Car paint shops spray the inside of bonnets and boot lids while painting robots work around the car. Something has to hook each lid, lift it, hold it still and lower it again. Doing this by hand puts people in solvent mist. We need a robot arm that opens hoods and decks. It rides on a rail carriage beside the car and parks out of the painters' way. It carries no spray equipment.

The air may hold explosive solvent vapour (zone 1, IEC 60079 series). Overspray settles everywhere and is wiped off with solvent. A lid must never drop when power fails.

| Need | Target or limit |
|---|---|
| Payload, hook included | 20 kg, centred up to 300 mm beside the tool flange's centre |
| Reach, straight out from the mounting face | at least 3,000 mm |
| Lifting speed at full stretch | at least 1.2 m/s |
| Sweep from square to the mounting face | at least 80° each way |
| Sag at full stretch with payload | at most 10 mm |
| Parked height overall | at most 1,800 mm |
| Mass | at most 300 kg |
| Wait before power-up after a shutdown | at most 5 minutes |
| Cables and hoses outside the moving arm | none |
| Volume | 150 a year |

**Given interfaces.** The carriage has an upright face with two groups of four M16 threads. Each group is 85 mm wide and 100 mm high, with a 12 mm dowel hole in its middle, and the group centres are 531 mm apart. Between them is a window 280 mm wide and 320 mm high for services. The hook fits ISO 9409-1-63-4-M6. Air comes at 6 bar through G1/2. The control cabinet stands outside the booth and supplies drives at 230 V.

This is a middle-priced machine: cost counts, but after safety and uptime. The maker has a general machine shop and assembly hall, and buys from foundries, forges, moulders, sheet-metal and welding shops, gear cutters, heat treaters, finishers, electronics firms and catalogue suppliers.

**Design reasoning**

**1. What the lid asks of the arm**

The worst case is the arm stretched level with 20 kg held 300 mm beyond the wrist. The hook must also keep its attitude while the lid swings, so the last three axes should be parallel. Vapour, overspray and the ban on outside cables all point to a closed, hollow arm.

**2. Two level links, then a short lifting arm**

A plain shoulder-and-elbow arm on a turning base would need about 2.74 m from a shoulder 258 mm in front of the carriage.
- Its shoulder would carry at least 9.81 × (20 × 3.04 + 26 × 0.65 + 33 × 1.6) ≈ 1,280 Nm, taking the link masses estimated below.
- With equal halves leaning 38° from upright, its elbow axis would stand at 732 + 1,370 × cos 38° ≈ 1,810 mm, over the height limit. Laid lower, it would stick out further.

I put two level links first, 1,000 and 900 mm long, on upright axes. Their bearings carry the weight, so their motors only have to swing it. A 900 mm upper arm and a 1,000 mm forearm do the lifting, and a fifth axis levels the hook. With the arm's 215 mm sideways offset to the flange face, reach from axis 1 is 1,000 + √(1,115² + 1,900²) ≈ 3,200 mm, or 3,460 mm from the carriage. The elbow folds 165°, which brings the parked height to about 1,600 mm.

**3. Purged rooms instead of flameproof motors**

Five flameproof motors would each bring a heavy enclosure and cable entries. The links must be hollow for the cables anyway, so I purge them.
- A 6 mm tube takes air to the elbow. The air returns through the links to a relief valve on the base.
- At 250 L/min for 4 minutes, 1,000 L passes through about 170 L of room: nearly six changes.
- A flow switch proves the purge. Two pressure switches, one in each stop channel, cut the drives if overpressure is lost.

**4. Joints with an open middle**

A motor in line with its reducer would block the axis and push the cables outside. Axes 1 to 4 therefore use hollow 79:1 cycloidal reducers with the motor set to one side, driving through a spur pair. Axes 1 to 3 share a 24:60 pair of module 2, giving 197.5:1. Axis 4 has 28:56 of module 1.5, giving 158:1.

Estimated masses are 86 kg for link 1, 50 for link 2, 26 for the upper arm and 33 for elbow to wrist, drives included.

| Axis | Load at full stretch | Rated | Brake at the joint |
|---|---|---|---|
| 3 | 9.81 × (20 × 2.2 + 26 × 0.45 + 33 × 1.2) ≈ 935 Nm | 1,000 Nm | 8 × 197.5 = 1,580 Nm |
| 4 | 9.81 × (20 × 1.3 + 5 × 1.0 + 8 × 0.55) ≈ 350 Nm | 450 Nm | 4.5 × 158 = 711 Nm |
| 5 | 9.81 × 20 × 0.3 ≈ 59 Nm | 100 Nm | 1.3 × 150 = 195 Nm |

Motor 3 gives 6.2 × 197.5 = 1,225 Nm before losses. Axes 1 and 2 carry no weight about their own axes. They are rated 1,000 and 780 Nm for swinging.

Tilting sizes reducer 1. I use a 280 mm unit rated 5,000 Nm; axes 2 and 3 have 214 mm units rated 3,400 Nm.
- Reducer 1 sees about 3,100 Nm at full stretch. With 2,500 Nm at the shoulder, which motor 3 could give, it would see an estimated 4,850 Nm, only 3% under its rating.
- So the drive caps motor 3 at 9.1 Nm, or 1,800 Nm at the joint. Tilting then stays at 3,100 + 1,750 × (1,800 − 935) / (2,500 − 935) ≈ 4,070 Nm.
- No cap tames a brake, and one of 12 Nm would stop the arm with 2,370 Nm. Motor 3 therefore has one of 8 Nm. Motor 1 is the same model, and its axis carries no weight.

**5. Bolting aluminium to the reducers**

Pilots centre each reducer, and a diamond pin on each side only clocks it. Twelve M12 at 45 kN each hold by friction: 12 × 45,000 × 0.15 × 0.051 ≈ 4,100 Nm at axes 2 and 3, against peaks of 2,000 and 1,800 Nm. A 4 mm steel ring under the heads spreads their force over the casting.

**6. Hollow castings**

Welded steel boxes lose on mass: a 5 mm steel wall weighs 39 kg/m², a 10 mm aluminium one 27 kg/m². The tapered shapes would also need many formed panels. At 150 a year, cored sand castings in A356 suit links, base and elbow. Walls are 17 mm in the base's flanks, 10 mm in link 1, 9 mm in link 2, 7 mm in the upper arm and 5 mm in the forearm.

The forearm stays metal too. A plastic one would sag far more and would have to be made conductive. Its 15 mm end walls take the threads, and its bare end faces earth it.

The openings under the motor covers weaken links 1 and 2 in twist, so their corners are wide: R60 in link 1, R50 and R30 in link 2.

**7. A slim wrist driven from the elbow**

A 60 mm frame motor 135 mm long won't fit in a 112 mm wrist drum beside its reducer. It sits half in the elbow housing and half in the forearm's root. A 14 mm shaft, a 1.5:1 bevel pair and a 100:1 strain wave unit drive the flange. A pointed hexagon slides into a funnelled sleeve as the wrist goes on, which takes up length scatter.

**8. Cables that twist, not bend**

The harness runs through steel tubes on axes 1 to 4. Rubber combs clamp it on both sides of each of these joints, with a slack bow between. Estimated twist is 130, 265, 170 and 325° per metre at axes 1 to 4; the cables bear 360°. Straight plugs pass through the tubes one after another.

**9. Stopping the swing**

Axis 1 could drive the arm into the carriage, so it has a hard stop. A steel block carries two crush buffers that meet the base 95.6° each way. At 50 kN over 9 mm one absorbs 450 J. The stretched arm, rotor and gears bring an estimated 420 J at full speed, and about 440 J with the payload 300 mm further out.

**10. Making**

- Castings: sand cast, with seats and gasket faces milled. Motor covers are cast too.
- Gear cases and tip ring: milled from 6061 plate.
- Gears: hobbed in 16MnCr5, case hardened, bores or journals ground.
- Cable tubes: turned in C45, seal tracks hardened and ground.
- Round covers, hatch and clamp rings: laser cut.
- Gaskets: knife cut from soft expanded PTFE. FKM stands hydrocarbon solvents but swells in ketones and esters, which paint solvents often hold. The outer O-rings and the seals in the joints' seams are therefore sheathed in PTFE, which costs more.
- Tool flange, motor bell and pinion cartridge: turned from bar.
- Bought: motors with brakes and encoders, reducers, bearings, seals, bevel gears, coupling, plugs, valves and fittings.

**11. Assembly and service**

1. Fit the base with hatch, relief valve and grease lines.
2. Bolt in reducer 1, then its gear case, then the motor from below.
3. Lower link 1 on, bolt it through its top opening and push in the cable tube. Draw the harness in as far as this link and clamp it at mid-range. Fit the stop.
4. Repeat at axes 2 and 3. Two plugged holes in link 2 give a driver access to the lower gear case screws.
5. Build elbow, forearm and drive 4 on the bench, and bolt them to the upper arm.
6. Build the wrist and plug it on at the open forearm tip.
7. Fit the connector panel, which has hung on the harness so far.
8. Close the covers, test for leaks and set the zero marks.

Motors 1 to 4 can each be reached under a cover of their own; for motor 5 the forearm comes off. Grease for axis 1 enters from outside. Reducers 2 to 4 have nipples under the covers.

**12. Check against the brief**

| Target | Verdict |
|---|---|
| 20 kg, 300 mm off centre | Not shown yet: about 935 of 1,000 Nm at the shoulder, but on estimated masses. The links must be weighed and motor 3's torque measured at the joint; if it falls short, motor 3 must be stronger |
| Reach 3,000 mm | Met: 3,460 mm |
| Lifting 1.2 m/s | Met: 50°/s × 1.9 m = 1.66 m/s |
| Sweep 80° | 95° each way as drawn; to be checked once the longer buffers are sized, which must leave at least 80° |
| Sag 10 mm | To be tested; estimate 5 mm |
| Parked height 1,800 mm | Met: about 1,600 mm |
| Mass 300 kg | Met on the estimate of 270 kg; to be weighed |
| Wait 5 minutes | 4 minutes at the estimated purge flow; to be tested |
| No outside cables or hoses on the moving arm | Met; two fixed grease tubes lie on the base |
| Lid held without power | Met at rest: brakes of 1,580, 711 and 195 Nm hold 935, 350 and 59 Nm. How far a lid on its way down runs on is open, see below |
| Carriage, flange and air interfaces | Met: M16 holes in groups of 85 × 100 mm, 531 mm apart, each with its 12 mm dowel hole; a tower 262 mm wide and 294 mm high for the window; four M6 on 63 mm; G1/2 |
| Zone 1 | To be tested and certified |
| Overspray wiped off with solvent | Outer O-rings and seam seals are sheathed in PTFE; the paint on forearm and wrist must be tried with the booth's solvents |
| 150 a year | Processes suit it |
| Middle price | Not costed; reducers, motors and castings must be priced first |

Trade-offs, and points that stay open until they are settled:
- Reducer 1's tilting load at the shoulder's peak is an estimate, and the whole arm hangs on this bearing. The cap on motor 3 leaves 19% in hand, and a full load starts more slowly for it.
- Motor 3's 8 Nm brake takes longer to stop a load on its way down. The stretched arm has 20 × 2.2² + 26 × 0.45² + 33 × 1.2² ≈ 150 kg m² about the shoulder, and rotor and gears add an estimated 70. If power fails at 50°/s, it runs on by 220 × 0.87² / (2 × (1,580 − 935)) ≈ 0.13 rad, or 0.25 m at the wrist, besides the brake's closing time. The controller must therefore lower at no more than 25°/s, which leaves about 0.06 m; to be tested. Neither distance counts the speed that the load gains until the brake closes, at 935 / 220 ≈ 4.3 rad/s². So this limit, which isn't in the model yet, must be worked out again with the brake's closing time before release.
- Peak torques exceed the reducers' continuous ratings (1,100 against 480 Nm at axis 4), so the supplier must confirm them.
- The cables at axis 4 use 90% of their permitted twist.
- Only axis 1 has a hard stop; the controller's safe limits end the other ranges.
- The stop has only about 2% in hand, and that with axis 1 moving alone. If axis 2 swings the same way at the same time, the blow is harder, so the controller must hold their speeds, added together, to 60°/s; the model still allows each axis that much. No part of the arm then moves faster than at full stretch with axis 1 alone. Motor 1 still pushing at its peak of 2,500 Nm, with the buffers on a 170 mm lever, adds 2,500 × 0.009 / 0.17 ≈ 132 J, which is already too much for one buffer. Longer buffers must be sized for that and for both axes at full speed, in case the controller fails, at some cost in sweep. Both axes bring an estimated 1,100 J, which takes 1,100 / (50,000 − 2,500 / 0.17) ≈ 0.031 m of crush. The swing drags so long a buffer sideways along the base's flank, so its shape and seat have to be worked out and tried.
- A crush buffer is scrap after one blow.
- The backup battery must be changed with the cabinet on. At the base that would mean live contacts in possible vapour beside a powered arm, so the battery stands in the cabinet and feeds the encoders through a barrier, with 6 V at under 1 mA. Whoever unplugs the signal cable loses their count and must set the zero marks again.
- The first forearm castings need X-raying for voids in the plain wall.

The model that follows doesn't have the longer buffers yet. Its stop is too weak without them, and that holds up its release.

design.py (build123d, millimetres) builds the pieces and their assembly, and ends with product, the parts list, where each made piece names the folder of its shop programs. Its other words: bodies: what moves as one, the first standing still; joins: how the copies of a body hold; joints: a tree, each at 0 in the pose drawn; couples: gears, screws, belts and cables; cables: drawn only; order: each copy with the way it comes from, and how far; show: about six seconds of the product at work; stands: false if it is held, hung or bolted down; mounted: what a wall, door or bench holds; yearly: how many are made in a year; spec: the ratings, loads, sizes and flows of such a product; drives: what moves each axis; tools: tool points with their payload. Part 1 of 4:

FILE: design.py
"""Five-axis hood and deck opener for paint booths: side-mounted base, two level links, upper arm, forearm and wrist."""
import math
from collections import namedtuple
from functools import cache
from types import SimpleNamespace as Sizes

from build123d import *


# ---------------------------------------------------------------- axes and pose
LINK_1, LINK_2, UPPER_ARM, FOREARM = 1000, 900, 900, 1000
SEAT_1, SEAT_2, SHOULDER = 326, 400, 732  # heights of the two level reducer seats and of axis 3
RISE = SHOULDER - SEAT_2
ELBOW_OFFSET, FOREARM_OFFSET = 159, 131  # along axis 4: shoulder seat to elbow seat, elbow seat to the forearm's middle
WALL_TURN, LINK_1_TURN, ARM_RISE, FOREARM_FALL = -20, 4, 52, 36.6
ELBOW_FOLD = 180 + FOREARM_FALL - ARM_RISE
SEAM, DRAFT = 3, 1.2  # gap between two links; draft of the castings

# ---------------------------------------------------------------- threads: pitch, clearance hole, counterbore, head, head height, key
THREAD = {3: (0.5, 3.4, 6.5, 5.5, 3, 2.5), 4: (0.7, 4.5, 8, 7, 4, 3), 5: (0.8, 5.5, 9.5, 8.5, 5, 4), 6: (1, 6.6, 11, 10, 6, 5),
          8: (1.25, 9, 14, 13, 8, 6), 10: (1.5, 11, 18, 16, 10, 8), 12: (1.75, 13.5, 20, 18, 12, 10), 16: (2, 17.5, 26, 24, 16, 14), 20: (1.5,)}  # M20: fine, for fittings
BUTTON = {5: (9.5, 2.75, 3), 6: (10.5, 3.3, 4)}  # ISO 7380: head, height, key
PLAY, WIDE_PLAY = 0.04, 0.12  # a spigot's clearance, small and large
TIGHT, SNUG, LEAD_IN = 0.02, 0.006, 0.5  # what a key is tight by, and a bearing's ring; chamfer at the mouth of each seat
SLIDING, FLOAT = 0.02, 0.3  # a floating bearing's play in its seat, across and along
GASKET, GASKET_GAP = 1.5, 1.2
CORD, GROOVE_WIDE, GROOVE_DEEP = 3, 4, 2.3  # O-rings under the round covers
RING_WIDE, RING_DEEP = 2.7, 1.5  # the groove of a 2 mm O-ring

# ---------------------------------------------------------------- drives: z toward the driven link, 0 on the reducer's seat, x toward the motor
LARGE = Sizes(
    flange=214, flange_t=16, pilot=178, depth=40, case_circle=196, case_m=8, case_screw=25, bulkhead=28, dowel=8,
    output=168, face=24, floor=38, out_circle=102, out_m=12, out_n=12, out_screw=40, carrier=144, spot=126, feed=(0, -80), train="Large",
    sleeve=86, bore=47, sleeve_circle=72, sleeve_m=5, sleeve_screw=16,
    module=2, teeth=60, pinion=24, wide=17, hub=55, bearing=(55, 72, 9), seal=(44, 60, 7), shaft=19, pinion_hub=36,
    case_t=48, case_half=71, case_corner=30, ties=(92, 122), bolt_m=6, bolt_screw=55, pocket=128, frame=110,
    tube=44, tube_bore=38, tube_flange=76, tube_circle=62, comb=40, foot=(50, 14), bracket=56, leg=32, grease=(-25, 48))
SMALL = Sizes(
    flange=170, flange_t=14, pilot=140, depth=36, case_circle=156, case_m=6, case_screw=20, bulkhead=24, dowel=6,
    output=132, face=22, floor=36, out_circle=82, out_m=10, out_n=10, out_screw=35, carrier=110, spot=102, feed=(0, -62), train="Small",
    sleeve=66, bore=36, sleeve_circle=55, sleeve_m=4, sleeve_screw=16,
    module=1.5, teeth=56, pinion=28, wide=15, hub=40, bearing=(40, 52, 7), seal=(34, 46, 7), shaft=16, pinion_hub=32,
    case_t=44, case_half=54, case_corner=20, ties=(84, 84), bolt_m=5, bolt_screw=50, pocket=92, frame=80,
    tube=34, tube_bore=28, tube_flange=62, tube_circle=50, comb=30, foot=(42, 11), bracket=42, leg=26, grease=(-16, 34))
# Axis 1 bears the whole arm's tilting moment: 3050 Nm at full reach, 4070 Nm at the shoulder's capped peak. Its reducer is a size up, on the large gear train.
HEAVY = Sizes(**vars(LARGE) | dict(
    flange=280, flange_t=26, pilot=236, depth=64, case_circle=258, case_m=10, case_screw=35,
    output=224, face=34, floor=58, out_circle=170, out_screw=50, carrier=200, spot=196, feed=(60, 85)))
DRIVES = {"Heavy": HEAVY, "Large": LARGE, "Small": SMALL}
CYCLOID, BACKLASH, CASE_SCREWS, CLAMP_RING_T = 79, 0.08, 12, 4
# The pilots centre a reducer. A diamond pin in each casting only clocks it, and floats 0.14 mm each way along the radius. It lies captive between two blind holes
CASE_PIN, HUB_PIN, PIN_PLAY = (12, 8), (9, 7), 0.08  # lengths of shank and head; the head's clearance over its two lands
TUBE_FLANGE, COMB_LIP, BUSH_LONG, BRACKET_T, BRACKET_HIGH, GEAR_RECESS, CASE_STEP, SPOT_FACE = 4, 3, 14, 2, 30, 3, 22, 2.5
FRAMES = {110: (95, 130, 8, 12, 19, 42), 80: (70, 90, 6, 9, 16, 38), 60: (50, 70, 5, 8, 14, 32)}  # servo frames: spigot, bolt circle, screw, flange, shaft and its length
KEYS = {19: (6, 25, 3.5), 16: (5, 22, 3), 14: (5, 16, 3), 12: (4, 10, 2.5), 10: (3, 10, 1.8)}  # DIN 6885 by shaft: width, length, depth of its seat
SPIGOT, SHAFT_COLLAR, COLLAR_OVER = 3, 10, 5
MOTORS = {"1300": (110, 190, 7400), "1000": (110, 170, 5900), "750": (80, 160, 3300), "400": (60, 135, 1700)}  # watts: frame, length, grams
BRAKE_LONG, ENCODER_LONG = 34, 26
PLUGS = {"Motor plug": (17, 22), "Small motor plug": (15, 18), "Encoder plug": (12, 15)}  # thread and outside diameter
PLUG_ASIDE, PLUG_HIGH, SOCKET_NOSE, PLUG_FROM, PLUG_TIP = 11, 12, 20, 12, 48
SOCKET_TURNS = {1: 0, 2: 0, 3: 135, 4: 0, 5: 135}  # by axis: how far a motor's angled sockets are turned apart, from pointing at its flange
SPARE_AT = (8, 42)  # on a gear case's back: the purge nozzle at axis 4, the earth strap at axis 3
MOTOR_CABLES, HOSE = ((8, "orange rubber"), (6, "green rubber")), 6  # power and signal; air and grease
STRANDS = {2: (45, 135), 3: (225, 315), 4: (180, 0), 5: (90, 270)}  # the angles of each motor's two cables in the bundle
for s in DRIVES.values():
    s.offset = s.module * (s.teeth + s.pinion) / 2
    s.gear_top = -s.depth - 4
    s.pocket_floor = s.gear_top - s.wide - 2
    s.back = -s.depth - s.case_t
    s.tube_ring = s.face - 5
    s.dowel_at = (s.out_circle / 2 + 8, 0)
    s.pinion_foot = s.back + SHAFT_COLLAR
    s.pinion_bore = s.module * (s.pinion + 2) + 4
    s.case_boss = 2 * s.offset + s.pinion_bore + 9

# ---------------------------------------------------------------- base (x along the wall, y toward it)
BASE_WALL, BASE_FRONT, BASE_FLOOR, BASE_NOSE, BASE_FLARE, BASE_CORNER = 15, -150, 22, 156, 25, 64
WALL_FACE, WALL_BACK, WING, WING_TOP, WING_FOOT = 218, 258, 338, 432, 256
ROOF_PEAK, ROOF_SLOPE, ROOF_FALL, PLATFORM, HEEL_HIGH = 321, 12, 1.5, 156, 105
LEDGE, LEDGE_HIGH = 200, 10  # behind link 1's sweep the platform stays as cast
TOWER, TOWER_TOP, TOWER_WALL = 132, 528, 10
# The tower stands behind the wings, in a window of the carriage, 280 wide and 320 high between the two groups of screws.
TOWER_BACK, TOWER_KNEE, TOWER_FOOT = 304, 444, 236  # cables and air come to its back from the carriage's cable chain
WING_POCKETS, POCKET_FLOOR, WING_BLEND = [(138, 188, 20), (208, 326, 10)], 336, 18  # pockets: from and to along x, depth
MOUNT_X, MOUNT_Z, MOUNT_SEAT, WING_SCREW = (223, 308), (307, 407), 14, (272, 423)  # the M16 heads bear MOUNT_SEAT behind the wall's face
HATCH, HATCH_AT, HATCH_T, HATCH_CORNER = (204, 124), 440, 4, 9
PANEL, PANEL_AT, PANEL_T = (236, 196), 341, 12  # thick enough for blind screw holes
BASE_RIBS = (-150, 150)
REDUCER_ROOM = 4  # between the reducer and the cored faces under its pilot bore
GREASE_PORT, GREASE_BLOCK, GREASE_TUBE = (70, 126), (281, 243), 5  # y and z on the flank; x and y on the wing
BANJO_HIGH, BANJO_BOLT, BANJO_TAIL = 14, 32, 10
FLANK_HOLES = [(102, 168), (102, 112)]
# on the far flank, y and z, where a hand reaches them on the mounted robot
RELIEF, DRAIN, FLANK_T = (160, 85), (20, 192), BASE_WALL + 2
TUB_SLANT, TUB_RIM = 37.5, 272
TUB_WALL, TUB_FRONT, TUB_BACK, TUB_NOSE, TUB_HEEL, TUB_CORNER, TUB_LONG = 6, -116, 190, 148, 286, 60, 382
# on the connector panel, x and y as seen from behind
SOCKETS = {36: (-52, 44), 28: (45, 50)}  # by shell size: power, signal
SHELLS = {36: (63.5, 49.2, 52.4, 57.2, 4), 28: (50.8, 39.7, 41.3, 44.5, 3)}  # MIL-DTL-5015: flange, screw pitch, rear barrel, coupling thread, screw
AIR_INLET, SWITCHES, EARTH = (0, 3), [(-64, -20), (-64, -54)], (0, 62)

# ---------------------------------------------------------------- link 1 (axis 1 at x = 0, axis 2 at x = -LINK_1)
LINK_1_WALL, ROOT_R, HUB_R, CHEEK, CHEEK_AT = 10, 182, 118, 140, -810
LINK_1_TOP, LINK_1_DECK, LINK_1_PARTING, LINK_1_EDGE = 586, 393, 360, 16
LINK_1_SIDE = [(220, SEAT_1 + SEAM), (220, LINK_1_TOP), (-180, LINK_1_TOP, 150), (-815, LINK_1_DECK, 120), (-1160, LINK_1_DECK),
               (-1160, 150), (-778, 150), (-766, 222, 14), (-480, 297, 200), (-315, 302, 120), (-215, SEAT_1 + SEAM, 120)]
LINK_1_BELLY = [(-1160, 118)]  # the room's floor runs straight on
LINK_1_FLOOR, HUB_SLOPE = 18, 15  # the floor, and the cone by which the hub's 24 mm run out into it
LINK_1_RIBS = [(-360, 255, 170, 418, LARGE.comb), (-600, 225, 125, 362, 0)]  # x, the window's width, height and middle, the eye for a cable comb
STOP_AT, STOP, STOP_TOP, STOP_PAD = -317, (108, 96, 72), 294, 36
STOP_PITCH, STOP_MIDDLE, STOP_SUNK = (44, 64), (-16, 0), 34  # its four M12, a dowel and a diamond pin
# A bumper meets the base's flank 95.6 degrees each way from the wall's normal, on a lever of 170 mm, and is crushed 9 mm before link 1
# comes near the wing: 450 J, where the stretched arm, rotor and gears bring 420 J at full speed. It is too weak if the motor still pushes
BUMPER, BUMPER_ASIDE, STOP_NOSE = (32, 22), 31, BASE_FLARE + 7
CUP_SLANT, CUP_RIM = 17, (-775, 196)
CUP_SIDE = [(-1078, 330), (-992, 118), (-838, 118), (-785, 240), (-785, 330)]

# ---------------------------------------------------------------- link 2 (origin on seat 2, x toward the shoulder)
LINK_2_WALL, LINK_2_NOSE, SHOULDER_R = 9, 102, 122
BEAM_SLOPE, BEAM_TOP, BELLY_SLOPE, BEAM_FOOT, CHIN = 14, 143, 14.5, 11, 212
LINK_2_RIBS = [(400, 165, 72, 179, LARGE.comb)]
LID_ENDS, LID_R = (-4, 104), 98
HOOD_SLANT, HOOD_RIM = 25.5, (546, 296)
HOOD_SIDE = [(552, 240), (571, 486), (872, 486), (906, 428), (906, 240)]
ZERO_BLOCK, SIDE_HOLES = (46, 36), [(747, 372), (608, 301), (246, 88)]
LUG, LUG_SEAT, LUG_2_AT, LUG_4_AT = (12, 30, 6), 2, 17, 148  # zero lugs: size, depth of the seat, angles on link 2 and on the upper arm
ZERO_PIN, PIN_1_AT = (4, 10), 50  # a witness pin faces each lug; at axis 1 two face each other, at this angle on link 1

# ---------------------------------------------------------------- upper arm (origin on seat 3, z along the axis, x toward the elbow)
ARM_WALL, ARM_TIP_R, ARM_FACE, ARM_BACK, ARM_STEP, ARM_EDGE, ARM_PARTING = 7, 106, 91, 24, (130, 255), 10, 58
ARM_RIBS = [(380, 170, 38, 59, SMALL.comb), (620, 160, 38, 59, SMALL.comb)]
ARM_EARTH, CABLE_WAY = (-74, 0), 44
ELBOW_R, BOSS_BLEND, NOTCH, NOTCH_AT = 102, 8, (34, 14), 129.5
RIB_T, EYE_RIM = 7, 12

# ---------------------------------------------------------------- round covers: diameter, thickness, screw circle, screws, first angle, opening
COVERS = {1: (316, 5, 298, 11, 18, 270), 3: (214, 4, 196, 8, 22.5, 168), 4: (188, 4, 170, 8, 22.5, 142)}
PAD, PAD_RING = 2, 20  # a cover's seat stands proud by PAD, on a ring this thick

# ---------------------------------------------------------------- elbow, forearm (origin on seat 4, z along the axis, x toward the wrist)
ELBOW_WALL, ELBOW_HALF, ELBOW_FRONT, ELBOW_REAR, ELBOW_LOW, ELBOW_HIGH, ELBOW_FACE_T = 8, 104, 175, -126, (12, 34), 236, 14
ELBOW_PADS, ELBOW_PAD = [(84, 46, 154), (-80, 42, 94)], (26, 5)  # x, from and to along z; width and height
PAD_HOLES = [(x, z) for x, a, b in ELBOW_PADS for z in (a + 13, b - 13)] + [(ELBOW_PADS[0][0], 85)]
CAP_SLANT = 27
CAP_SIDE = [(-118, 40), (-96, 251), (154, 251), (186, 198), (186, 40)]
FOREARM_WALL, FOREARM_END, FOREARM_EDGE, FOREARM_CROWN, PARTING_BEAD = 5, 912, 18, 1.5, (3, 0.7)
END_WALL, HAUNCH, HAUNCH_LONG, END_BLEND = 15, 10, 20, 4  # the inward flange at each end; the wall thickens toward it
GATE_AT, GATE_FLAT = 535, (84, 18, 0.1)  # on the underside the bead is milled off with the casting's gate: length, width, depth under the ridge
TIP_RING = (103, 98, 20)  # the band between the forearm and the wrist
FOREARM_ROWS = [(ELBOW_FRONT, 188, 190), (385, 148, 130), (FOREARM_END - TIP_RING[2], 102, 97)]  # x, high, wide
ROOT_SCREWS, WASHER_T = [(y, z) for y in (-70, 70) for z in (-30, 15, 60)], 1.5  # a driver reaches each through the cap's opening
TIP_PITCH, TIP_OPENING, TIP_EARTH, BELL_EARTH = 52, 58, (0, 39), (0, 36)
TIP_PINS, TIP_DOWEL = [(x, 14) for x in (-39, 39)], (SMALL.dowel, 16)  # a dowel and a diamond pin, off the middle so that the tip ring fits one way
BELL_FLANGE, BELL_CIRCLE, BELL_OUT, BELL_IN, BELL_LONG, BELL_END, BELL_SPIGOT = 120, 108, 94, 84, 75, 14, 96
COUPLING, SHAFT_D, SHAFT_FROM, SHAFT_TO = (32, 46), 14, 286, 855
SLIP = Sizes(d=30, hub=24, long=36, funnel=7, flats=12, play=0.06, hexagon=30, point=6)  # the sleeve on its far end, and the nose that slides in it

# ---------------------------------------------------------------- wrist (origin where axis 5 crosses the forearm's middle, flange toward -z)
DRUM_R, DRUM_FACE, DRUM_SHOULDER, DRUM_CROWN, NECK = 56, -45, 12, 44, FOREARM_END - FOREARM
WRIST_SCREWS, NECK_FLANGE, SCALLOP = [(y, z) for y in (-41, 41) for z in (-28, 0, 28)], 12, (18, 34, 35)  # scallop: wide, long, floor
RUN_OUT_AT, RUN_OUT_SLOPE = -60, 14  # where a scallop's floor starts to climb to the drum
SIDE_FLUTE, CHEEK_HOLES = (-30, 36, 29), [(-45, -22), (-45, 22), (24, 0)]  # on the wrist's outer side: where a flute starts; x and y of three small holes
RING_T, RING_BORE, TOOL_D, TOOL_T = 13, 75, 108, 16
TOOL_CIRCLE, TOOL_RECESS = 63, 40  # ISO 9409-1-63-4-M6
WAVE = Sizes(flange=100, flange_t=6, pilot=72, depth=20, circle=90, output=64, face=16, out_circle=52, shaft=12, ring=-5, ratio=100)
BEVEL = Sizes(module=1.5, wheel=30, pinion=20, wide=8)
CHAMBER, TAIL_BEARING, TAIL_AT = (54, 21), (10, 22, 6), 27
CARTRIDGE = Sizes(d=40, long=50, flange=58, flange_t=5, circle=49, bearing=(15, 32, 9))
WRIST_PLUGS = (-20, -9)
NECK_ROWS = [(NECK - 8, 104, -50, 50, 19), (NECK + 14, 104, -50, 50, 19), (-48, 94, -42, 45, 22), (-6, 96, -40, 38, 30)]  # x, high, from and to along z, corner
ZERO_MARK, RIM_STEP = 35, (46, 3)  # the step in the tool flange's rim starts at the mark: from this radius, so deep

MIN, MAX = (Align.CENTER, Align.CENTER, Align.MIN), (Align.CENTER, Align.CENTER, Align.MAX)
CUT, COMMON = Mode.SUBTRACT, Mode.INTERSECT


# ================================================================ sketches and features
def sind(a):
    return math.sin(math.radians(a))


def cosd(a):
    return math.cos(math.radians(a))


def tand(a):
    return math.tan(math.radians(a))


def around(circle, count, first=0, at=(0, 0)):
    """Points on a bolt circle."""
    return [(at[0] + circle / 2 * cosd(first + 360 * k / count), at[1] + circle / 2 * sind(first + 360 * k / count)) for k in range(count)]


def grid(wide, high, at=(0, 0)):
    """The four corners of a rectangle."""
    return [(at[0] + a * wide / 2, at[1] + b * high / 2) for a, b in ((1, 1), (-1, 1), (-1, -1), (1, -1))]


def under(plane, z=0):
    """The plane at height z over another, facing the other way."""
    return Plane(plane.from_local_coords((0, 0, z)), plane.x_dir, -plane.z_dir)


def seen_from_behind(points):
    """The same places, in the plane that faces the other way."""
    return [(x, -y) for x, y in points]


def belt(wheels, inset=0):
    """The outline of a belt laid anticlockwise round circles (x, y, r)."""
    wheels = [(x, y, r - inset) for x, y, r in wheels]
    touch = [math.degrees(math.atan2(y1 - y0, x1 - x0) - math.acos((r0 - r1) / math.hypot(x1 - x0, y1 - y0)))
             for (x0, y0, r0), (x1, y1, r1) in zip(wheels, wheels[1:] + wheels[:1])]
    with BuildSketch() as outline:
        with BuildLine():
            for k, (x, y, r) in enumerate(wheels):
                nx, ny, nr = wheels[(k + 1) % len(wheels)]
                CenterArc((x, y), r, touch[k - 1], (touch[k] - touch[k - 1]) % 360)
                Line((x + r * cosd(touch[k]), y + r * sind(touch[k])), (nx + nr * cosd(touch[k]), ny + nr * sind(touch[k])))
        make_face()
    return outline.sketch


def profile(corners, inset=0):
    """A polygon through (x, y) or (x, y, corner radius), set in by inset."""
    points = [Vector(*c[:2]) for c in corners]
    way = math.copysign(1, sum(a.cross(b).Z for a, b in zip(points, points[1:] + points[:1])))
    moved, radii = [], []
    for k, c in enumerate(corners):
        a, b = (points[k] - points[k - 1]).normalized(), (points[(k + 1) % len(points)] - points[k]).normalized()
        moved.append(points[k] + Vector(0, 0, way).cross(a + b) * (inset / (1 + a.dot(b))))
        radii.append(max(c[2] - math.copysign(1, way * a.cross(b).Z) * inset, 3) if len(c) > 2 else 0)
    with BuildSketch() as outline:
        Polygon(*moved[::int(way)], align=None)
        for point, radius in zip(moved, radii):
            if radius:
                fillet(outline.vertices().sort_by_distance(point)[0], radius)
    return outline.sketch


def oblong(wide, high, radius, at=(0, 0)):
    """Corners of a rounded rectangle, for profile."""
    return [(*corner, radius) for corner in grid(wide, high, at)]


def mirrored(half):
    """Corners on one side of the x axis, and their mirror images."""
    return half + [(c[0], -c[1], *c[2:]) for c in half[::-1]]


def prism(plane, sketch, start, end, taper=0):
    """A sketch drawn out from start to end over its plane."""
    with BuildPart() as body:
        extrude(plane.offset(start) * sketch, end - start, taper=taper)
    return body.part


def drafted(plane, sketch, up, down, draft=DRAFT):
    """A sketch on a parting plane, drawn out both ways with draft."""
    with BuildPart() as body:
        extrude(plane * sketch, up, taper=draft)
        extrude(plane * sketch, -down, taper=draft)
    return body.part


def turned(outline, plane=Plane.XY):
    """An outline of (diameter, z) revolved about a plane's normal."""
    with BuildPart() as body:
        revolve(Plane.XZ * profile([(d / 2, z) for d, z in outline]), Axis.Z)
    return body.part.transform_shape(plane.reverse_transform)


def disc(d, start, end, plane=Plane.XY, bore=0):
    return turned([(bore, start), (d, start), (d, end), (bore, end)], plane)


def creases(solid):
    """The edges at which two faces meet at more than 20 degrees."""
    faces = {}
    for face in solid.faces():
        for edge in face.edges():
            faces.setdefault(edge, []).append(face)
    return [e for e, pair in faces.items() if len(pair) == 2 and pair[0].normal_at(e @ 0.5).dot(pair[1].normal_at(e @ 0.5)) < cosd(20)]


def beyond(plane, deep=800, reach=800):
    """All that lies over a plane."""
    return Solid.make_box(2 * reach, 2 * reach, deep, Plane(plane.from_local_coords((-reach, -reach, 0)), plane.x_dir, plane.z_dir))


# A group of like holes, drilled against the plane's normal. kind: "plain", "tapped" or "reamed"; a plain one may have a counterbore.
Holes = namedtuple("Holes", "plane points kind d depth bore sunk", defaults=(0, 0))


def tapped(plane, points, m, depth):
    return Holes(plane, points, "tapped", m, depth)


def clear(plane, points, m, depth, sunk=0):
    return Holes(plane, points, "plain", THREAD[m][1], depth, THREAD[m][2] if sunk else 0, sunk)


def reamed(plane, points, d, depth):
    return Holes(plane, points, "reamed", d, depth)


def drill_for(holes):
    """The drill's diameter, and how deep its full diameter goes."""
    if holes.kind == "tapped":
        return round(holes.d - THREAD[holes.d][0] + 0.001, 1), holes.depth + 2 * THREAD[holes.d][0]
    return (holes.d - 0.2, holes.depth + 0.15) if holes.kind == "reamed" else (holes.d, holes.depth)


def drilled(*groups):
    """What the drills, taps and reamers take away."""
    tools = []
    for holes in groups:
        d, deep = drill_for(holes)
        outline = [(0, 3), (holes.bore, 3), (holes.bore, -holes.sunk), (holes.d, -holes.sunk)] if holes.sunk else [(0, 1), (holes.d, 1)]
        outline += [(holes.d, -holes.depth)] + ([(d, -holes.depth), (d, -deep)] if deep > holes.depth else []) + [(0, -deep - 0.3 * d)]
        tool = turned(outline).solid()
        tools += [Location(holes.plane) * Pos(*place) * tool for place in holes.points]
    return tools


def threads(*groups):
    """The tapped holes of a bought unit, as the product lists them."""
    return [{"male": False, "d": h.d, "pitch": THREAD[h.d][0], "from": tuple(h.plane.from_local_coords((*p, 0))), "to": tuple(h.plane.from_local_coords((*p, -h.depth)))}
            for h in groups if h.kind == "tapped" for p in h.points]


def stud(m, length, pitch=None):
    return [{"male": True, "d": m, "pitch": pitch or THREAD[m][0], "from": (0, 0, 0), "to": (0, 0, -length)}]


def seat(plane, steps):
    """A stepped bore of (diameter, depth) against the plane's normal, with a lead-in at its mouth."""
    outline, top = [(0, 1), (steps[0][0] + 2 * LEAD_IN + 2, 1), (steps[0][0], -LEAD_IN), (steps[0][0], -steps[0][1])], steps[0][1]
    for d, deep in steps[1:]:
        outline, top = outline + [(d + 2 * LEAD_IN, -top), (d, -top - LEAD_IN), (d, -deep)], deep
    return turned(outline + [(0, -top)], plane)


# ================================================================ the faces that things are fixed to; z points out of the casting
BASE_SEAT = Plane.XY.offset(SEAT_1)
BASE_BACK = Plane((0, WALL_BACK, 0), (-1, 0, 0), (0, 1, 0))
HATCH_FACE = Plane((0, WALL_FACE, HATCH_AT), (1, 0, 0), (0, -1, 0))
PANEL_FACE = Plane((0, TOWER_BACK, PANEL_AT), (-1, 0, 0), (0, 1, 0))
TUB_FACE = Plane((0, BASE_FRONT, TUB_RIM), (0, cosd(TUB_SLANT), -sind(TUB_SLANT)), (0, -sind(TUB_SLANT), -cosd(TUB_SLANT)))
FLANKS = [Plane((side * BASE_NOSE, BASE_FRONT, 0), (side * sind(BASE_FLARE), cosd(BASE_FLARE), 0), (side * cosd(BASE_FLARE), -sind(BASE_FLARE), 0)) for side in (1, -1)]
LINK_1_SEAT = Plane.XY.offset(SEAT_2).shift_origin((-LINK_1, 0, SEAT_2))
COVER_1_FACE = Plane.XY.offset(LINK_1_TOP + PAD)
STOP_FACE = Plane((STOP_AT, 0, STOP_TOP), (1, 0, 0), (0, 0, -1))
CUP_FACE = Plane((CUP_RIM[0], 0, CUP_RIM[1]), (-cosd(CUP_SLANT), 0, sind(CUP_SLANT)), (-sind(CUP_SLANT), 0, -cosd(CUP_SLANT)))
LID_FACE = Plane((0, 0, BEAM_TOP), (cosd(BEAM_SLOPE), 0, sind(BEAM_SLOPE)), (-sind(BEAM_SLOPE), 0, cosd(BEAM_SLOPE))).offset(PAD)
LINK_2_SEAT = Plane((LINK_2, 0, RISE), (0, 0, 1), (1, 0, 0))
HOOD_FACE = Plane((HOOD_RIM[0], 0, HOOD_RIM[1]), (cosd(HOOD_SLANT), 0, sind(HOOD_SLANT)), (-sind(HOOD_SLANT), 0, cosd(HOOD_SLANT)))
COVER_3_FACE = Plane.XY.offset(ARM_FACE + PAD)
COVER_4_FACE = Plane((UPPER_ARM, 0, ARM_BACK - PAD), (1, 0, 0), (0, 0, -1))
ARM_SEAT_4 = Plane((UPPER_ARM, 0, ELBOW_OFFSET), (1, 0, 0), (0, 0, -1))  # drive 4's frame, as the upper arm sees it
ELBOW_SEAT = under(Plane.XY)
ELBOW_FACE = Plane((ELBOW_FRONT, 0, FOREARM_OFFSET), (0, 1, 0), (1, 0, 0))
ELBOW_TOP = Plane((0, -ELBOW_HALF - ELBOW_PAD[1], 0), (1, 0, 0), (0, -1, 0))
CAP_FACE = Plane((ELBOW_FRONT, 0, ELBOW_HIGH), (-cosd(CAP_SLANT), 0, -sind(CAP_SLANT)), (-sind(CAP_SLANT), 0, cosd(CAP_SLANT)))
FOREARM_TIP = ELBOW_FACE.offset(FOREARM_ROWS[-1][0] - ELBOW_FRONT)
DRUM_SEAT = under(Plane.XY, DRUM_FACE)
NECK_FACE = Plane((NECK, 0, 0), (0, 1, 0), (-1, 0, 0))

# The rims of the four motor covers, in their faces: outline, width, thickness, screw, screw places
TUB = Sizes(face=TUB_FACE, rim=[(66, -113, 64), (380, -267, 28), (380, 267, 28), (66, 113, 64)], wide=24, t=7, m=6,
            screws=mirrored([(12, 105), (110, 185), (215, 224), (320, 262), (398, 255), (398, 130)]) + [(12, 0), (398, 0)])
CUP = Sizes(face=CUP_FACE, rim=[(32, -106, 30), (240, 0, 116), (32, 106, 30)], wide=22, t=6, m=5,
            screws=mirrored([(10, 55), (45, 126), (145, 117), (250, 107), (333, 55)]))
HOOD = Sizes(face=HOOD_FACE, rim=[(27, -79, 26), (362, -74, 26), (362, 74, 26), (27, 79, 26)], wide=22, t=6, m=5,
             screws=mirrored([(30, 97), (110, 96), (190, 95), (270, 94), (350, 93)]))
CAP = Sizes(face=CAP_FACE, rim=[(27, -77, 26), (308, -77, 26), (308, 77, 26), (27, 77, 26)], wide=22, t=6, m=5,
            screws=mirrored([(35, 95), (125, 95), (215, 95), (305, 95)]))
RIM_SLAB, RIM_THREAD, COVER_WALL = 18, 12, 5
# The arm's load twists links 1 and 2 across the openings under cup and hood, so their corners are wide
CUP_MOUTH, HOOD_MOUTH = [(84, -48, 60), (240, 0, 94), (84, 48, 60)], [(73, -30, 50), (324, -46, 30), (324, 46, 30), (73, 30, 50)]
HOOD_TAPER = 1  # degrees: the hood's ledge deepens toward the shoulder, where the gear case leaves room for small corners only
HEAD_SEAT = (12, 1.5)  # the spot face under each rim screw's head: diameter, depth
LID = [(LID_ENDS[0], 0, LID_R), (LID_ENDS[1], 0, LID_R)]
LID_SCREWS = [(LID_ENDS[a > 0] + a * (LID_R - 8) * cosd(b), side * (LID_R - 8) * sind(b)) for a in (-1, 1) for b in (22.5, 67.5) for side in (-1, 1)]
LID_SCREWS += [(sum(LID_ENDS) / 2, side * (LID_R - 8)) for side in (-1, 1)]
LID_RIM, LID_T = 17, 4
HATCH_SCREWS = grid(HATCH[0] - 18, HATCH[1] - 18) + around(HATCH[0] - 18, 2) + around(HATCH[1] - 18, 2, 90)
PANEL_SCREWS = grid(PANEL[0] - 20, PANEL[1] - 20) + around(PANEL[0] - 20, 2) + around(PANEL[1] - 20, 2, 90)
PLATE_RIM = 19


# ================================================================ what the castings share
def case_screws(s):
    return around(s.case_circle, CASE_SCREWS, 180 / CASE_SCREWS)


def case_holes(s, plane):
    """Where a reducer's case is bolted and dowelled."""
    return [tapped(plane, case_screws(s), s.case_m, s.case_screw - s.flange_t + s.case_m + 2), reamed(plane, [(-s.case_circle / 2, 0)], s.dowel, CASE_PIN[0])]


def fixture_holes(s, plane, which):
    """Some of these holes go right through, for the screws of the milling fixture."""
    return [Holes(plane, [case_screws(s)[k] for k in which], "plain", 6.8, s.bulkhead + 4)]


def output_screws(s):
    return around(s.out_circle, s.out_n, 180 / s.out_n)


def hub_steps(s):
    """The driven link's recess, from its skirt: room for the case, pilot for the output, bore for the cable tube."""
    return [(s.flange + 4, s.face - 6 - SEAM), (s.output, s.face - SEAM), (s.tube, s.floor - SEAM + 5)]


def hub_holes(s, plane):
    """Bolt holes and dowel hole of the driven link; plane is the drive's frame."""
    through = s.floor + SPOT_FACE - s.face + 2
    return [clear(under(plane, s.face), output_screws(s), s.out_m, through), reamed(under(plane, s.face), [s.dowel_at], s.dowel, HUB_PIN[0])]


def hub_cuts(s, plane):
    """The recess, and the spot face in the floor under the bolts and the cable tube."""
    return [seat(under(plane, SEAM), hub_steps(s)), disc(s.spot, s.floor, s.floor + SPOT_FACE + 1, plane), seat(plane.offset(s.floor), [(s.tube, 2)])]


def tube_holes(s, plane):
    return tapped(plane.offset(s.floor), around(s.tube_circle, 4, 45), 5, 9)


def cover_screws(axis):
    return around(*COVERS[axis][2:5])


def groove_middle(axis):
    return COVERS[axis][5] + 11


def cover_groove(axis, plane):
    """For the O-ring under a round cover."""
    return disc(groove_middle(axis) + GROOVE_WIDE, -GROOVE_DEEP, 1, plane, groove_middle(axis) - GROOVE_WIDE)


def cover_holes(axis, plane):
    return tapped(plane, cover_screws(axis), 6, 10)


def rim_holes(cover):
    return tapped(cover.face, cover.screws, cover.m, RIM_THREAD)


def rim_ledge(cover, mouth=None):
    """The inward flange that a motor cover is screwed to; without a mouth of its own it is as wide as the cover's rim."""
    with BuildPart() as ledge:
        add(prism(cover.face, belt(cover.rim, -60), -RIM_SLAB, 300))
        add(prism(cover.face, belt(mouth) if mouth else belt(cover.rim, cover.wide), -RIM_SLAB - 1, 301), mode=CUT)
    return ledge.part


def ribs(rows):
    """Ring ribs across a link, with windows for the purge air; a post between two windows has the eye for a cable comb."""
    walls = []
    for x, wide, high, middle, eye in rows:
        window = (wide - eye) / 2 - EYE_RIM if eye else wide
        with BuildPart() as rib:
            with BuildSketch(Plane.YZ.offset(x).shift_origin((x, 0, middle))):
                Rectangle(500, 500)
                with Locations(around(wide - window, 2 if eye else 1)):
                    RectangleRounded(window, high, min(window / 2 - 1, high / 2 - 1, 30), mode=CUT)
                if eye:
                    Circle(eye / 2, mode=CUT)
            extrude(amount=RIB_T / 2, both=True)
        walls.append(rib.part)
    return walls


def lug_plane(radius, angle, at):
    """The flat that a zero lug sits on: z points outward, y along the axis."""
    return Plane(Vector(at) + Vector(cosd(angle), sind(angle)) * radius, (-sind(angle), cosd(angle), 0), (cosd(angle), sind(angle), 0))


LUG_2_FACE = lug_plane(HUB_R - LUG_SEAT, LUG_2_AT, (0, 0, 14))
LUG_4_FACE = lug_plane(ELBOW_R - LUG_SEAT, LUG_4_AT, (UPPER_ARM, 0, ELBOW_OFFSET - SEAM - LUG[1] / 2))
NOTCH_FACE = lug_plane(SHOULDER_R - 4, NOTCH_AT, (0, 0, SEAM))
LUG_SCREW = (0, 8)
PIN_FACES = {"Base": (Plane((*around(2 * ROOT_R + 6, 1, PIN_1_AT + LINK_1_TURN - WALL_TURN)[0], SEAT_1)), 2),
             "Root": (lug_plane(ROOT_R - 0.5, PIN_1_AT, (0, 0, SEAT_1 + 9)), 4),
             "Deck": (Plane((*around(2 * HUB_R + 6, 1, LUG_2_AT - LINK_1_TURN, (-LINK_1, 0))[0], LINK_1_DECK)), 5),
             "Elbow": (lug_plane(ELBOW_R - 1, LUG_4_AT - ELBOW_FOLD, (0, 0, 5)), 5)}


def pin_hole(name):
    face, out = PIN_FACES[name]
    return reamed(face, [(0, 0)], ZERO_PIN[0], ZERO_PIN[1] - out + 1)


# ================================================================ base
def flank_at(y, z, side=0):
    """A place on the base's flaring side, in that side's plane."""
    return (y - BASE_FRONT) / cosd(BASE_FLARE), z * (1 - 2 * side)


def base_plan(inset=0):
    heel = BASE_NOSE + (WALL_BACK + 4 - BASE_FRONT) * tand(BASE_FLARE)
    plan = [(BASE_NOSE, BASE_FRONT, BASE_CORNER), (heel, WALL_BACK + 4, WALL_BACK + 4 - WALL_FACE)]
    return profile(plan + [(-x, y, r) for x, y, r in plan[::-1]], inset)


def base_body(inset=0):
    eave = ROOF_PEAK - 400 * tand(ROOF_SLOPE)
    front = [(0, ROOF_PEAK), (400, eave), (400, BASE_FLOOR - 1), (-400, BASE_FLOOR - 1), (-400, eave)]
    side = [(-200, 0), (WALL_FACE - 44, 0), (WALL_BACK + 14, HEEL_HIGH + 60), (WALL_BACK + 14, 400), (-200, 400)]
    with BuildPart() as body:
        extrude(base_plan(inset), SEAT_1)
        add(drafted(Plane.XZ.offset(-WALL_FACE), profile(front, inset), 400, 60, ROOF_FALL), mode=COMMON)
        extrude(Plane.YZ * profile(side, inset), 400, both=True, mode=COMMON)
    return body.part


def wing_blend():
    """The fillet between each wing and the roof."""
    r, fall = WING_BLEND, 2 * WING_BLEND * tand(4 * ROOF_FALL)
    section = profile([(0, 2 * r), (0, 0, r), (-2 * r, -fall), (-2 * r, -8), (4, -8), (4, 2 * r)])
    with BuildPart() as blend:
        extrude(Plane((0, WALL_FACE, ROOF_PEAK), (0, 1, 0), (cosd(ROOF_SLOPE), 0, -sind(ROOF_SLOPE))) * section, WING + 20)
        extrude(base_plan(), SEAT_1, mode=COMMON)
        split(bisect_by=Plane.YZ.offset(TOWER))
        mirror(about=Plane.YZ)
    return blend.part


def base_tower(inset=0, stock=0):
    side = [(WALL_FACE, TOWER_FOOT - 70), (WALL_FACE, TOWER_TOP), (WALL_FACE + 8, TOWER_TOP - 1), (TOWER_BACK + stock, TOWER_KNEE - stock), (TOWER_BACK + stock, TOWER_FOOT + 0.8 * stock)]
    with BuildPart() as tower:
        extrude(Plane.YZ * profile(side[:2] + side[3:] if inset else side, inset), TOWER + 1, both=True)
        add(prism(Plane.XZ, profile(grid(2 * TOWER, 1200), inset), -WALL_FACE, -TOWER_BACK - 10, DRAFT), mode=COMMON)
    return tower.part


PLATFORM_PLAN = [(0, 6, PLATFORM), (PLATFORM - 22, WALL_FACE + 20, 30), (22 - PLATFORM, WALL_FACE + 20, 30)]


@cache
def base_skin(stock=0):
    wing = [(WING - 30, WING_FOOT - 30), (WING, WING_FOOT), (WING, WING_TOP)]
    with BuildPart() as base:
        add(base_body())
        add(prism(Plane.XY, belt(PLATFORM_PLAN), 240, SEAT_1 + LEDGE_HIGH + 1) & beyond(Plane.XZ.offset(-WALL_FACE)))
        add(beyond(Plane((0, WALL_FACE, SEAT_1 + LEDGE_HIGH), z_dir=(0, -sind(DRAFT), cosd(DRAFT)))), mode=CUT)
        add(beyond(BASE_SEAT.offset(5 * stock)) & beyond(Plane.XZ.offset(-LEDGE)), mode=CUT)
        add(prism(Plane.XZ, profile(wing + [(-x, z) for x, z in wing[::-1]]), -WALL_FACE, -WALL_BACK - 4, DRAFT))
        add(wing_blend())
        add(beyond(BASE_BACK.offset(stock)), mode=CUT)
        add(base_tower(stock=stock))
        add(beyond(TUB_FACE.offset(stock)), mode=CUT)
    return base.part


WING_FACE = Plane.XZ.offset(-WALL_FACE)
POCKETS = [(oblong(b - a, WING_TOP + 12 - POCKET_FLOOR, 8, (side * (a + b) / 2, (WING_TOP + 12 + POCKET_FLOOR) / 2)), deep) for a, b, deep in WING_POCKETS for side in (1, -1)]
POCKET_FACE = WING_FACE.offset(-WING_POCKETS[1][2])


def wing_pockets():
    return [prism(WING_FACE, profile(plan), 0, -deep, 10) for plan, deep in POCKETS]


def hatch_opening():
    return profile(oblong(*HATCH, 30), PLATE_RIM) & profile(grid(400, 200, (0, -70)))


@cache
def base_room():
    """The cored room, with its mouths."""
    with BuildPart() as room:
        add(base_body(FLANK_T))
        add(prism(Plane.XY, belt(PLATFORM_PLAN, BASE_WALL + 4), 200, SEAT_1) & beyond(Plane.XZ.offset(-WALL_FACE - 14)))
        add(beyond(BASE_SEAT.offset(-HEAVY.bulkhead)), mode=CUT)
        add(base_tower(TOWER_WALL + 4))
        for x in BASE_RIBS:
            add(prism(Plane.YZ, profile([(-150, 330), (-150, 252), (150, 225), (205, 170), (205, 0), (WALL_BACK, 0), (WALL_BACK, 330)]), x - 6, x + 6), mode=CUT)
        add(rim_ledge(TUB), mode=CUT)
        add(disc(HEAVY.pilot + 2 * REDUCER_ROOM, -HEAVY.depth - REDUCER_ROOM, -HEAVY.bulkhead, BASE_SEAT))
        add(prism(HATCH_FACE, hatch_opening(), -30, 0))
        add(prism(PANEL_FACE, profile(oblong(*PANEL, 30), PLATE_RIM), -30, 0))
    return room.part


MOUNT_POINTS = [[(side * x, z) for side in (1, -1) for x in MOUNT_X] for z in MOUNT_Z]
BASE_HOLES = dict(
    fixture=fixture_holes(HEAVY, BASE_SEAT, (0, 1, 4, 5, 7, 10)), seat=[*case_holes(HEAVY, BASE_SEAT), pin_hole("Base")], rim=[rim_holes(TUB)],
    hatch=[tapped(HATCH_FACE, HATCH_SCREWS, 5, 9), tapped(POCKET_FACE, [WING_SCREW], 6, 8)], panel=[tapped(PANEL_FACE, PANEL_SCREWS, 6, 9)],
    mount=[clear(WING_FACE.offset(-deep), points, 16, WALL_BACK - WALL_FACE - deep + 1, MOUNT_SEAT - deep) for points, deep in zip(MOUNT_POINTS, (0, WING_POCKETS[1][2]))],
    dowels=[reamed(BASE_BACK, [(side * sum(MOUNT_X) / 2, sum(MOUNT_Z) / 2) for side in (1, -1)], 12, 16)],  # locate it on the carriage
    grease=[tapped(FLANKS[side], [flank_at(*GREASE_PORT, side)], 8, 22) for side in (0, 1)] + [tapped(FLANKS[0], [flank_at(*p) for p in FLANK_HOLES], 5, 8),
            tapped(Plane.XY.offset(WING_TOP), [GREASE_BLOCK], 8, 12)],
    far=[tapped(FLANKS[1], [flank_at(*p, 1) for p in (RELIEF, DRAIN)], 20, FLANK_T + 3)])


@cache
def make_base():
    with BuildPart() as base:
        add(base_skin())
        add([base_room(), *wing_pockets()], mode=CUT)
        add(seat(BASE_SEAT, [(HEAVY.pilot, HEAVY.bulkhead + 1)]), mode=CUT)
        for groups in BASE_HOLES.values():
            add(drilled(*groups), mode=CUT)
    return base.part


# ================================================================ link 1
def link_1_body(inset=0):
    plan = [(0, 0, ROOT_R), (CHEEK_AT, CHEEK - 80, 80), (-LINK_1, 0, HUB_R + 1), (CHEEK_AT, 80 - CHEEK, 80)]
    side = LINK_1_SIDE
    if inset:
        heel, *root = [(x, z + LINK_1_FLOOR - inset, *r) for x, z, *r in side[:1] + side[9:]]
        side = [heel, *side[1:5], *LINK_1_BELLY, side[8], *root]
    with BuildPart() as link:
        add(drafted(Plane.XY.offset(LINK_1_PARTING), belt(plan, inset), 260, 260))
        extrude(Plane.XZ * profile(side, inset), 200, both=True, mode=COMMON)
        fillet([e for e in creases(link.part) if e.center().Z > LINK_1_PARTING], LINK_1_EDGE - inset)
        if inset:
            fillet([e for e in creases(link.part) if e.center().Z < LINK_1_PARTING], 5)
    return link.part


@cache
def link_1_skin(stock=0):
    with BuildPart() as link:
        add(link_1_body())
        add(disc(COVERS[1][0] + 2, -12, stock, COVER_1_FACE))
        add(disc(2 * HUB_R - 3, -20, stock, LINK_1_SEAT))
        add(prism(STOP_FACE, profile(oblong(STOP[0] + 10, STOP[1] + 10, 8)), -32, stock, 2))
        add(beyond(CUP_FACE.offset(stock), reach=420), mode=CUT)
    return link.part

@cache
def link_1_room():
    hub = HEAVY.floor + SPOT_FACE
    with BuildPart() as room:
        add(link_1_body(LINK_1_WALL))
        add(turned([(0, -LINK_1_FLOOR), (HEAVY.output + 2 * (hub + LINK_1_FLOOR) / tand(HUB_SLOPE), -LINK_1_FLOOR), (HEAVY.output, hub), (0, hub)], BASE_SEAT), mode=CUT)
        add(disc(COVERS[1][0] + 4, -PAD_RING, 0, COVER_1_FACE), mode=CUT)
        add(disc(2 * HUB_R - 14, -LARGE.bulkhead, 0, LINK_1_SEAT), mode=CUT)
        add(prism(STOP_FACE, profile(oblong(STOP_PITCH[0] + 30, STOP_PITCH[1] + 30, 15, STOP_MIDDLE)), -STOP_PAD, 0), mode=CUT)
        add(ribs(LINK_1_RIBS), mode=CUT)
        add(rim_ledge(CUP, CUP_MOUTH) & beyond(Plane.YZ.offset(CUP_RIM[0] + 12).reverse()), mode=CUT)
        add(prism(CUP_FACE, belt(CUP_MOUTH), -RIM_SLAB - 8, 0))
        add(disc(COVERS[1][5], -PAD_RING - 5, 0, COVER_1_FACE))
    return room.part


STOP_SCREWS, STOP_DOWELS, STOP_PIN = grid(*STOP_PITCH, STOP_MIDDLE), around(STOP_PITCH[0], 2, 0, STOP_MIDDLE), (21, 21)
LINK_1_HOLES = dict(
    hub=hub_holes(HEAVY, BASE_SEAT), tube=[tube_holes(HEAVY, BASE_SEAT)], seat=case_holes(LARGE, LINK_1_SEAT), rim=[rim_holes(CUP), cover_holes(1, COVER_1_FACE)],
    fixture=fixture_holes(LARGE, LINK_1_SEAT, (0, 1, 2, 9, 10, 11)), stop=[tapped(STOP_FACE, STOP_SCREWS, 12, 25), reamed(STOP_FACE, STOP_DOWELS, 12, STOP_PIN[0])],
    pins=[pin_hole("Root"), pin_hole("Deck")])


@cache
def make_link_1():
    with BuildPart() as link:
        add(link_1_skin())
        add(link_1_room(), mode=CUT)
        add(hub_cuts(HEAVY, BASE_SEAT), mode=CUT)
        add(seat(LINK_1_SEAT, [(LARGE.pilot, LARGE.bulkhead + 1)]), mode=CUT)
        add(cover_groove(1, COVER_1_FACE), mode=CUT)
        for groups in LINK_1_HOLES.values():
            add(drilled(*groups), mode=CUT)
    return link.part


# ================================================================ link 2
def link_2_body(inset=0):
    knee, step = (CHIN - BEAM_FOOT) / tand(BELLY_SLOPE), HOOD_RIM[0] - 1
    side = [(-150, BEAM_FOOT - 150 * tand(BELLY_SLOPE)), (knee, CHIN, 200), (LINK_2 + 60, CHIN), (LINK_2 + 60, 540), (step + 1, 540),
            (step, BEAM_TOP + step * tand(BEAM_SLOPE), 8), (-150, BEAM_TOP - 150 * tand(BEAM_SLOPE))]
    with BuildPart() as link:
        add(drafted(Plane.XZ, profile(side, inset), 125, 125))
        add(prism(Plane.XY, belt([(0, 0, HUB_R), (LINK_2 + 150, 0, LINK_2_NOSE - 3)], inset), -60, 560), mode=COMMON)
    return link.part


@cache
def link_2_skin(stock=0):
    with BuildPart() as link:
        add(link_2_body())
        add(disc(2 * HUB_R - 1, -20, 70))
        add(turned([(0, 12), (2 * SHOULDER_R - 2, 12), (2 * SHOULDER_R, 0), (2 * LINK_2_NOSE - 14, -58), (0, -58)], LINK_2_SEAT))
        block = [(LINK_2 - ZERO_BLOCK[0], -LINK_2_NOSE + 2), (LINK_2 - 14, -SHOULDER_R - 1), (LINK_2 + 12, -SHOULDER_R - 1), (LINK_2 + 12, -LINK_2_NOSE + 2)]
        add(prism(Plane.XY, profile(block), 0, 2 * RISE) & prism(Plane.XZ, profile(grid(200, ZERO_BLOCK[1] + 2, (LINK_2, RISE + 8))), 90, 130, 2))
        add(prism(LID_FACE, belt(LID, -2), -PAD - 6, 3 * stock))
        add(beyond(LINK_2_SEAT.offset(3 * stock)), mode=CUT)
        add(beyond(under(Plane.XY, SEAM - 3 * stock)), mode=CUT)
        add(beyond(HOOD_FACE.offset(3 * stock)) & beyond(Plane.YZ.offset(HOOD_RIM[0] - 12)), mode=CUT)
    return link.part


@cache
def link_2_room():
    slant = HOOD_SLANT - HOOD_TAPER
    under_ledge = Plane(HOOD_FACE.offset(-RIM_SLAB).origin, (cosd(slant), 0, sind(slant)), (-sind(slant), 0, cosd(slant)))
    with BuildPart() as room:
        add(link_2_body(LINK_2_WALL))
        add(beyond(under(Plane.XY, LARGE.floor + SPOT_FACE)), mode=CUT)
        add(beyond(LINK_2_SEAT.offset(-LARGE.bulkhead)), mode=CUT)
        add(prism(LID_FACE, belt(LID, -6), -PAD_RING, 0), mode=CUT)
        add(ribs(LINK_2_RIBS), mode=CUT)
        add([Pos(0, 0, z) * disc(18, -18, 0, link_2_side(x)) for x, z in SIDE_HOLES], mode=CUT)  # bosses keep the side holes blind
        add(beyond(under_ledge) & beyond(Plane.YZ.offset(HOOD_RIM[0])), mode=CUT)
        add(prism(HOOD_FACE, belt(HOOD_MOUTH), -2 * RIM_SLAB, 0) - beyond(LINK_2_SEAT.offset(-LARGE.bulkhead)))
        add(prism(LID_FACE, belt(LID, LID_RIM), -PAD_RING - 5, 0))
    return room.part


def link_2_side(x):
    """The plane of link 2's near side at x."""
    lean = math.degrees(math.asin((HUB_R - LINK_2_NOSE + 3) / (LINK_2 + 150)))
    return Plane((x, (x * sind(lean) - HUB_R) / cosd(lean), 0), (cosd(lean), sind(lean), 0), (sind(lean), -cosd(lean), 0))


# Two plugged holes in the step under the hood lead a driver to the lower screws of gear case 3
STEP_FACE = Plane((HOOD_RIM[0] - 7, 0, RISE - LARGE.ties[0] / 2), (0, 1, 0), (-1, 0, 0))
ACCESS = around(LARGE.ties[1], 2)
LINK_2_HOLES = dict(
    access=[tapped(STEP_FACE, ACCESS, 10, 19), Holes(STEP_FACE, ACCESS, "plain", 8.5, 42)],
    hub=hub_holes(LARGE, Plane.XY), tube=[tube_holes(LARGE, Plane.XY)], seat=case_holes(LARGE, LINK_2_SEAT), rim=[rim_holes(HOOD)],
    lid=[tapped(LID_FACE, LID_SCREWS, 5, 12)], jig=[tapped(LUG_2_FACE, [LUG_SCREW], 5, 12), *(tapped(link_2_side(x), [(0, z)], 6, 12) for x, z in SIDE_HOLES)])


@cache
def make_link_2():
    with BuildPart() as link:
        add(link_2_skin())
        add(link_2_room(), mode=CUT)
        add(hub_cuts(LARGE, Plane.XY), mode=CUT)
        add(seat(LINK_2_SEAT, [(LARGE.pilot, LARGE.bulkhead + 1)]), mode=CUT)
        add(prism(LUG_2_FACE, profile(grid(60, LUG[1] + 2)), 0, 6), mode=CUT)
        for groups in LINK_2_HOLES.values():
            add(drilled(*groups), mode=CUT)
    return link.part


# ================================================================ upper arm
def arm_body(inset=0):
    side = [(-150, SEAM), (ARM_STEP[0], SEAM, 60), (ARM_STEP[1], ARM_BACK, 60), (1050, ARM_BACK), (1050, ARM_FACE), (-150, ARM_FACE)]
    with BuildPart() as arm:
        add(drafted(Plane.XY.offset(ARM_PARTING), belt([(0, 0, SHOULDER_R + 1), (UPPER_ARM, 0, ARM_TIP_R)], inset), 60, 70))
        extrude(Plane.XZ * profile(side, inset), 150, both=True, mode=COMMON)
        fillet([e for e in creases(arm.part) if e.center().Z > ARM_PARTING], max(ARM_EDGE - inset, 5))
        fillet([e for e in creases(arm.part) if e.center().Z < ARM_PARTING], 5 if inset else 2)
    return arm.part


def boss_blend():
    """The fillet at the foot of the elbow's boss, where the arm's face is flat."""
    r, foot = BOSS_BLEND, ELBOW_R + (ELBOW_OFFSET - ARM_FACE) * tand(DRAFT)
    section = profile([(foot - 2, 2 * r), (foot - 1, 0, r), (foot + 2 * r, -0.5), (foot + 2 * r, -2), (foot - 2, -2)])
    with BuildPart() as blend:
        revolve(Plane.XZ.shift_origin((UPPER_ARM, 0, ARM_FACE)) * section, Axis((UPPER_ARM, 0, 0), (0, 0, 1)))
        extrude(belt([(0, 0, SHOULDER_R), (UPPER_ARM, 0, ARM_TIP_R)], ARM_EDGE + 1), ELBOW_OFFSET, mode=COMMON)
    return blend.part


@cache
def arm_skin(stock=0):
    boss = ELBOW_OFFSET - ARM_PARTING - 12
    with BuildPart() as arm:
        add(arm_body())
        add(turned([(0, SEAM - stock), (2 * ELBOW_R, SEAM - stock), (2 * ELBOW_R + 2 * boss * tand(DRAFT), boss), (0, boss)], ARM_SEAT_4))
        add(boss_blend())
        add(disc(COVERS[3][0] + 2, -PAD - 4, stock, COVER_3_FACE))
        add(disc(COVERS[4][0] + 2, -PAD - 4, stock, COVER_4_FACE))
    return arm.part


@cache
def arm_room():
    with BuildPart() as room:
        add(arm_body(ARM_WALL))
        add(disc(2 * ELBOW_R - 18, SMALL.floor + SPOT_FACE, ELBOW_OFFSET - ARM_PARTING, ARM_SEAT_4))
        add(disc(2 * SHOULDER_R - 4, 0, LARGE.floor + SPOT_FACE), mode=CUT)
        add(disc(COVERS[3][0] + 2, 2 - PAD_RING, 0, COVER_3_FACE) - prism(COVER_3_FACE, profile(grid(100, CABLE_WAY, (100, 0))), -PAD_RING, 0), mode=CUT)
        add(disc(COVERS[4][0] + 2, 2 - PAD_RING, 0, COVER_4_FACE), mode=CUT)
        add(ribs(ARM_RIBS), mode=CUT)
        add(disc(COVERS[3][5], -PAD_RING - 5, 0, COVER_3_FACE))
        add(disc(COVERS[4][5], -PAD_RING - 5, 0, COVER_4_FACE))
    return room.part


ARM_HOLES = dict(hub=hub_holes(LARGE, Plane.XY), tube=[tube_holes(LARGE, Plane.XY)], boss=hub_holes(SMALL, ARM_SEAT_4),
                 boss_tube=[tube_holes(SMALL, ARM_SEAT_4)], covers=[cover_holes(3, COVER_3_FACE), cover_holes(4, COVER_4_FACE)],
                 jig=[tapped(LUG_4_FACE, [(0, -LUG_SCREW[1])], 5, 12), tapped(Plane.XY.offset(LARGE.floor + SPOT_FACE), [ARM_EARTH], 6, 8)])


@cache
def make_upper_arm():
    with BuildPart() as arm:
        add(arm_skin())
        add(arm_room(), mode=CUT)
        add(hub_cuts(LARGE, Plane.XY), mode=CUT)
        add(hub_cuts(SMALL, ARM_SEAT_4), mode=CUT)
        add([cover_groove(3, COVER_3_FACE), cover_groove(4, COVER_4_FACE)], mode=CUT)
        add(prism(LUG_4_FACE, profile(grid(60, LUG[1] + 2)), 0, 6), mode=CUT)
        add(prism(NOTCH_FACE, profile(grid(2 * NOTCH[0] + 20, 2 * NOTCH[1])), 0, 12), mode=CUT)  # zero face
        for groups in ARM_HOLES.values():
            add(drilled(*groups), mode=CUT)
    return arm.part


# ================================================================ elbow housing
def elbow_body(inset=0):
    side = [(ELBOW_REAR, ELBOW_LOW[0], 18), (ELBOW_FRONT + 40, ELBOW_LOW[1]), (ELBOW_FRONT + 40, ELBOW_HIGH + 50), (ELBOW_REAR, ELBOW_HIGH + 50)]
    with BuildPart() as elbow:
        add(drafted(Plane.XZ, profile(side, inset), ELBOW_HALF - inset, ELBOW_HALF - inset))
        fillet([e for e in creases(elbow.part) if abs(e.center().Y) > ELBOW_HALF - inset - 1 and e.center().Z < ELBOW_HIGH and e.center().X < ELBOW_FRONT], 5 if inset else 8)
    return elbow.part


@cache
def elbow_skin(stock=0):
    with BuildPart() as elbow:
        add(elbow_body())
        add(disc(2 * ELBOW_R - 2, -3 * stock, 70))
        for x, a, b in ELBOW_PADS:
            add(prism(ELBOW_TOP, profile(oblong(ELBOW_PAD[0], b - a, 5, (x, (a + b) / 2))), -ELBOW_PAD[1] - 2, stock, 2))
        add(beyond(ELBOW_FACE.offset(3 * stock)), mode=CUT)
        add(beyond(CAP_FACE.offset(3 * stock)), mode=CUT)
    return elbow.part


@cache
def elbow_room():
    with BuildPart() as room:
        add(elbow_body(ELBOW_WALL))
        add(disc(2 * ELBOW_R, 0, SMALL.bulkhead), mode=CUT)
        add(turned([(0, SMALL.bulkhead), (SMALL.case_boss - 6, SMALL.bulkhead), (SMALL.case_boss + 5, SMALL.depth), (SMALL.case_boss + 5, 60), (0, 60)]))
        add(beyond(ELBOW_FACE.offset(-ELBOW_FACE_T)), mode=CUT)
        add(rim_ledge(CAP), mode=CUT)
        add(beyond(CAP_FACE), mode=CUT)
    return room.part


ELBOW_HOLES = dict(
    seat=case_holes(SMALL, ELBOW_SEAT), rim=[rim_holes(CAP)],
    face=[clear(ELBOW_FACE, ROOT_SCREWS, 8, ELBOW_FACE_T + 1), tapped(ELBOW_FACE, around(BELL_CIRCLE, 4, 45), 5, 8)],
    pads=[tapped(ELBOW_TOP, PAD_HOLES, 5, 8)], pin=[pin_hole("Elbow")])
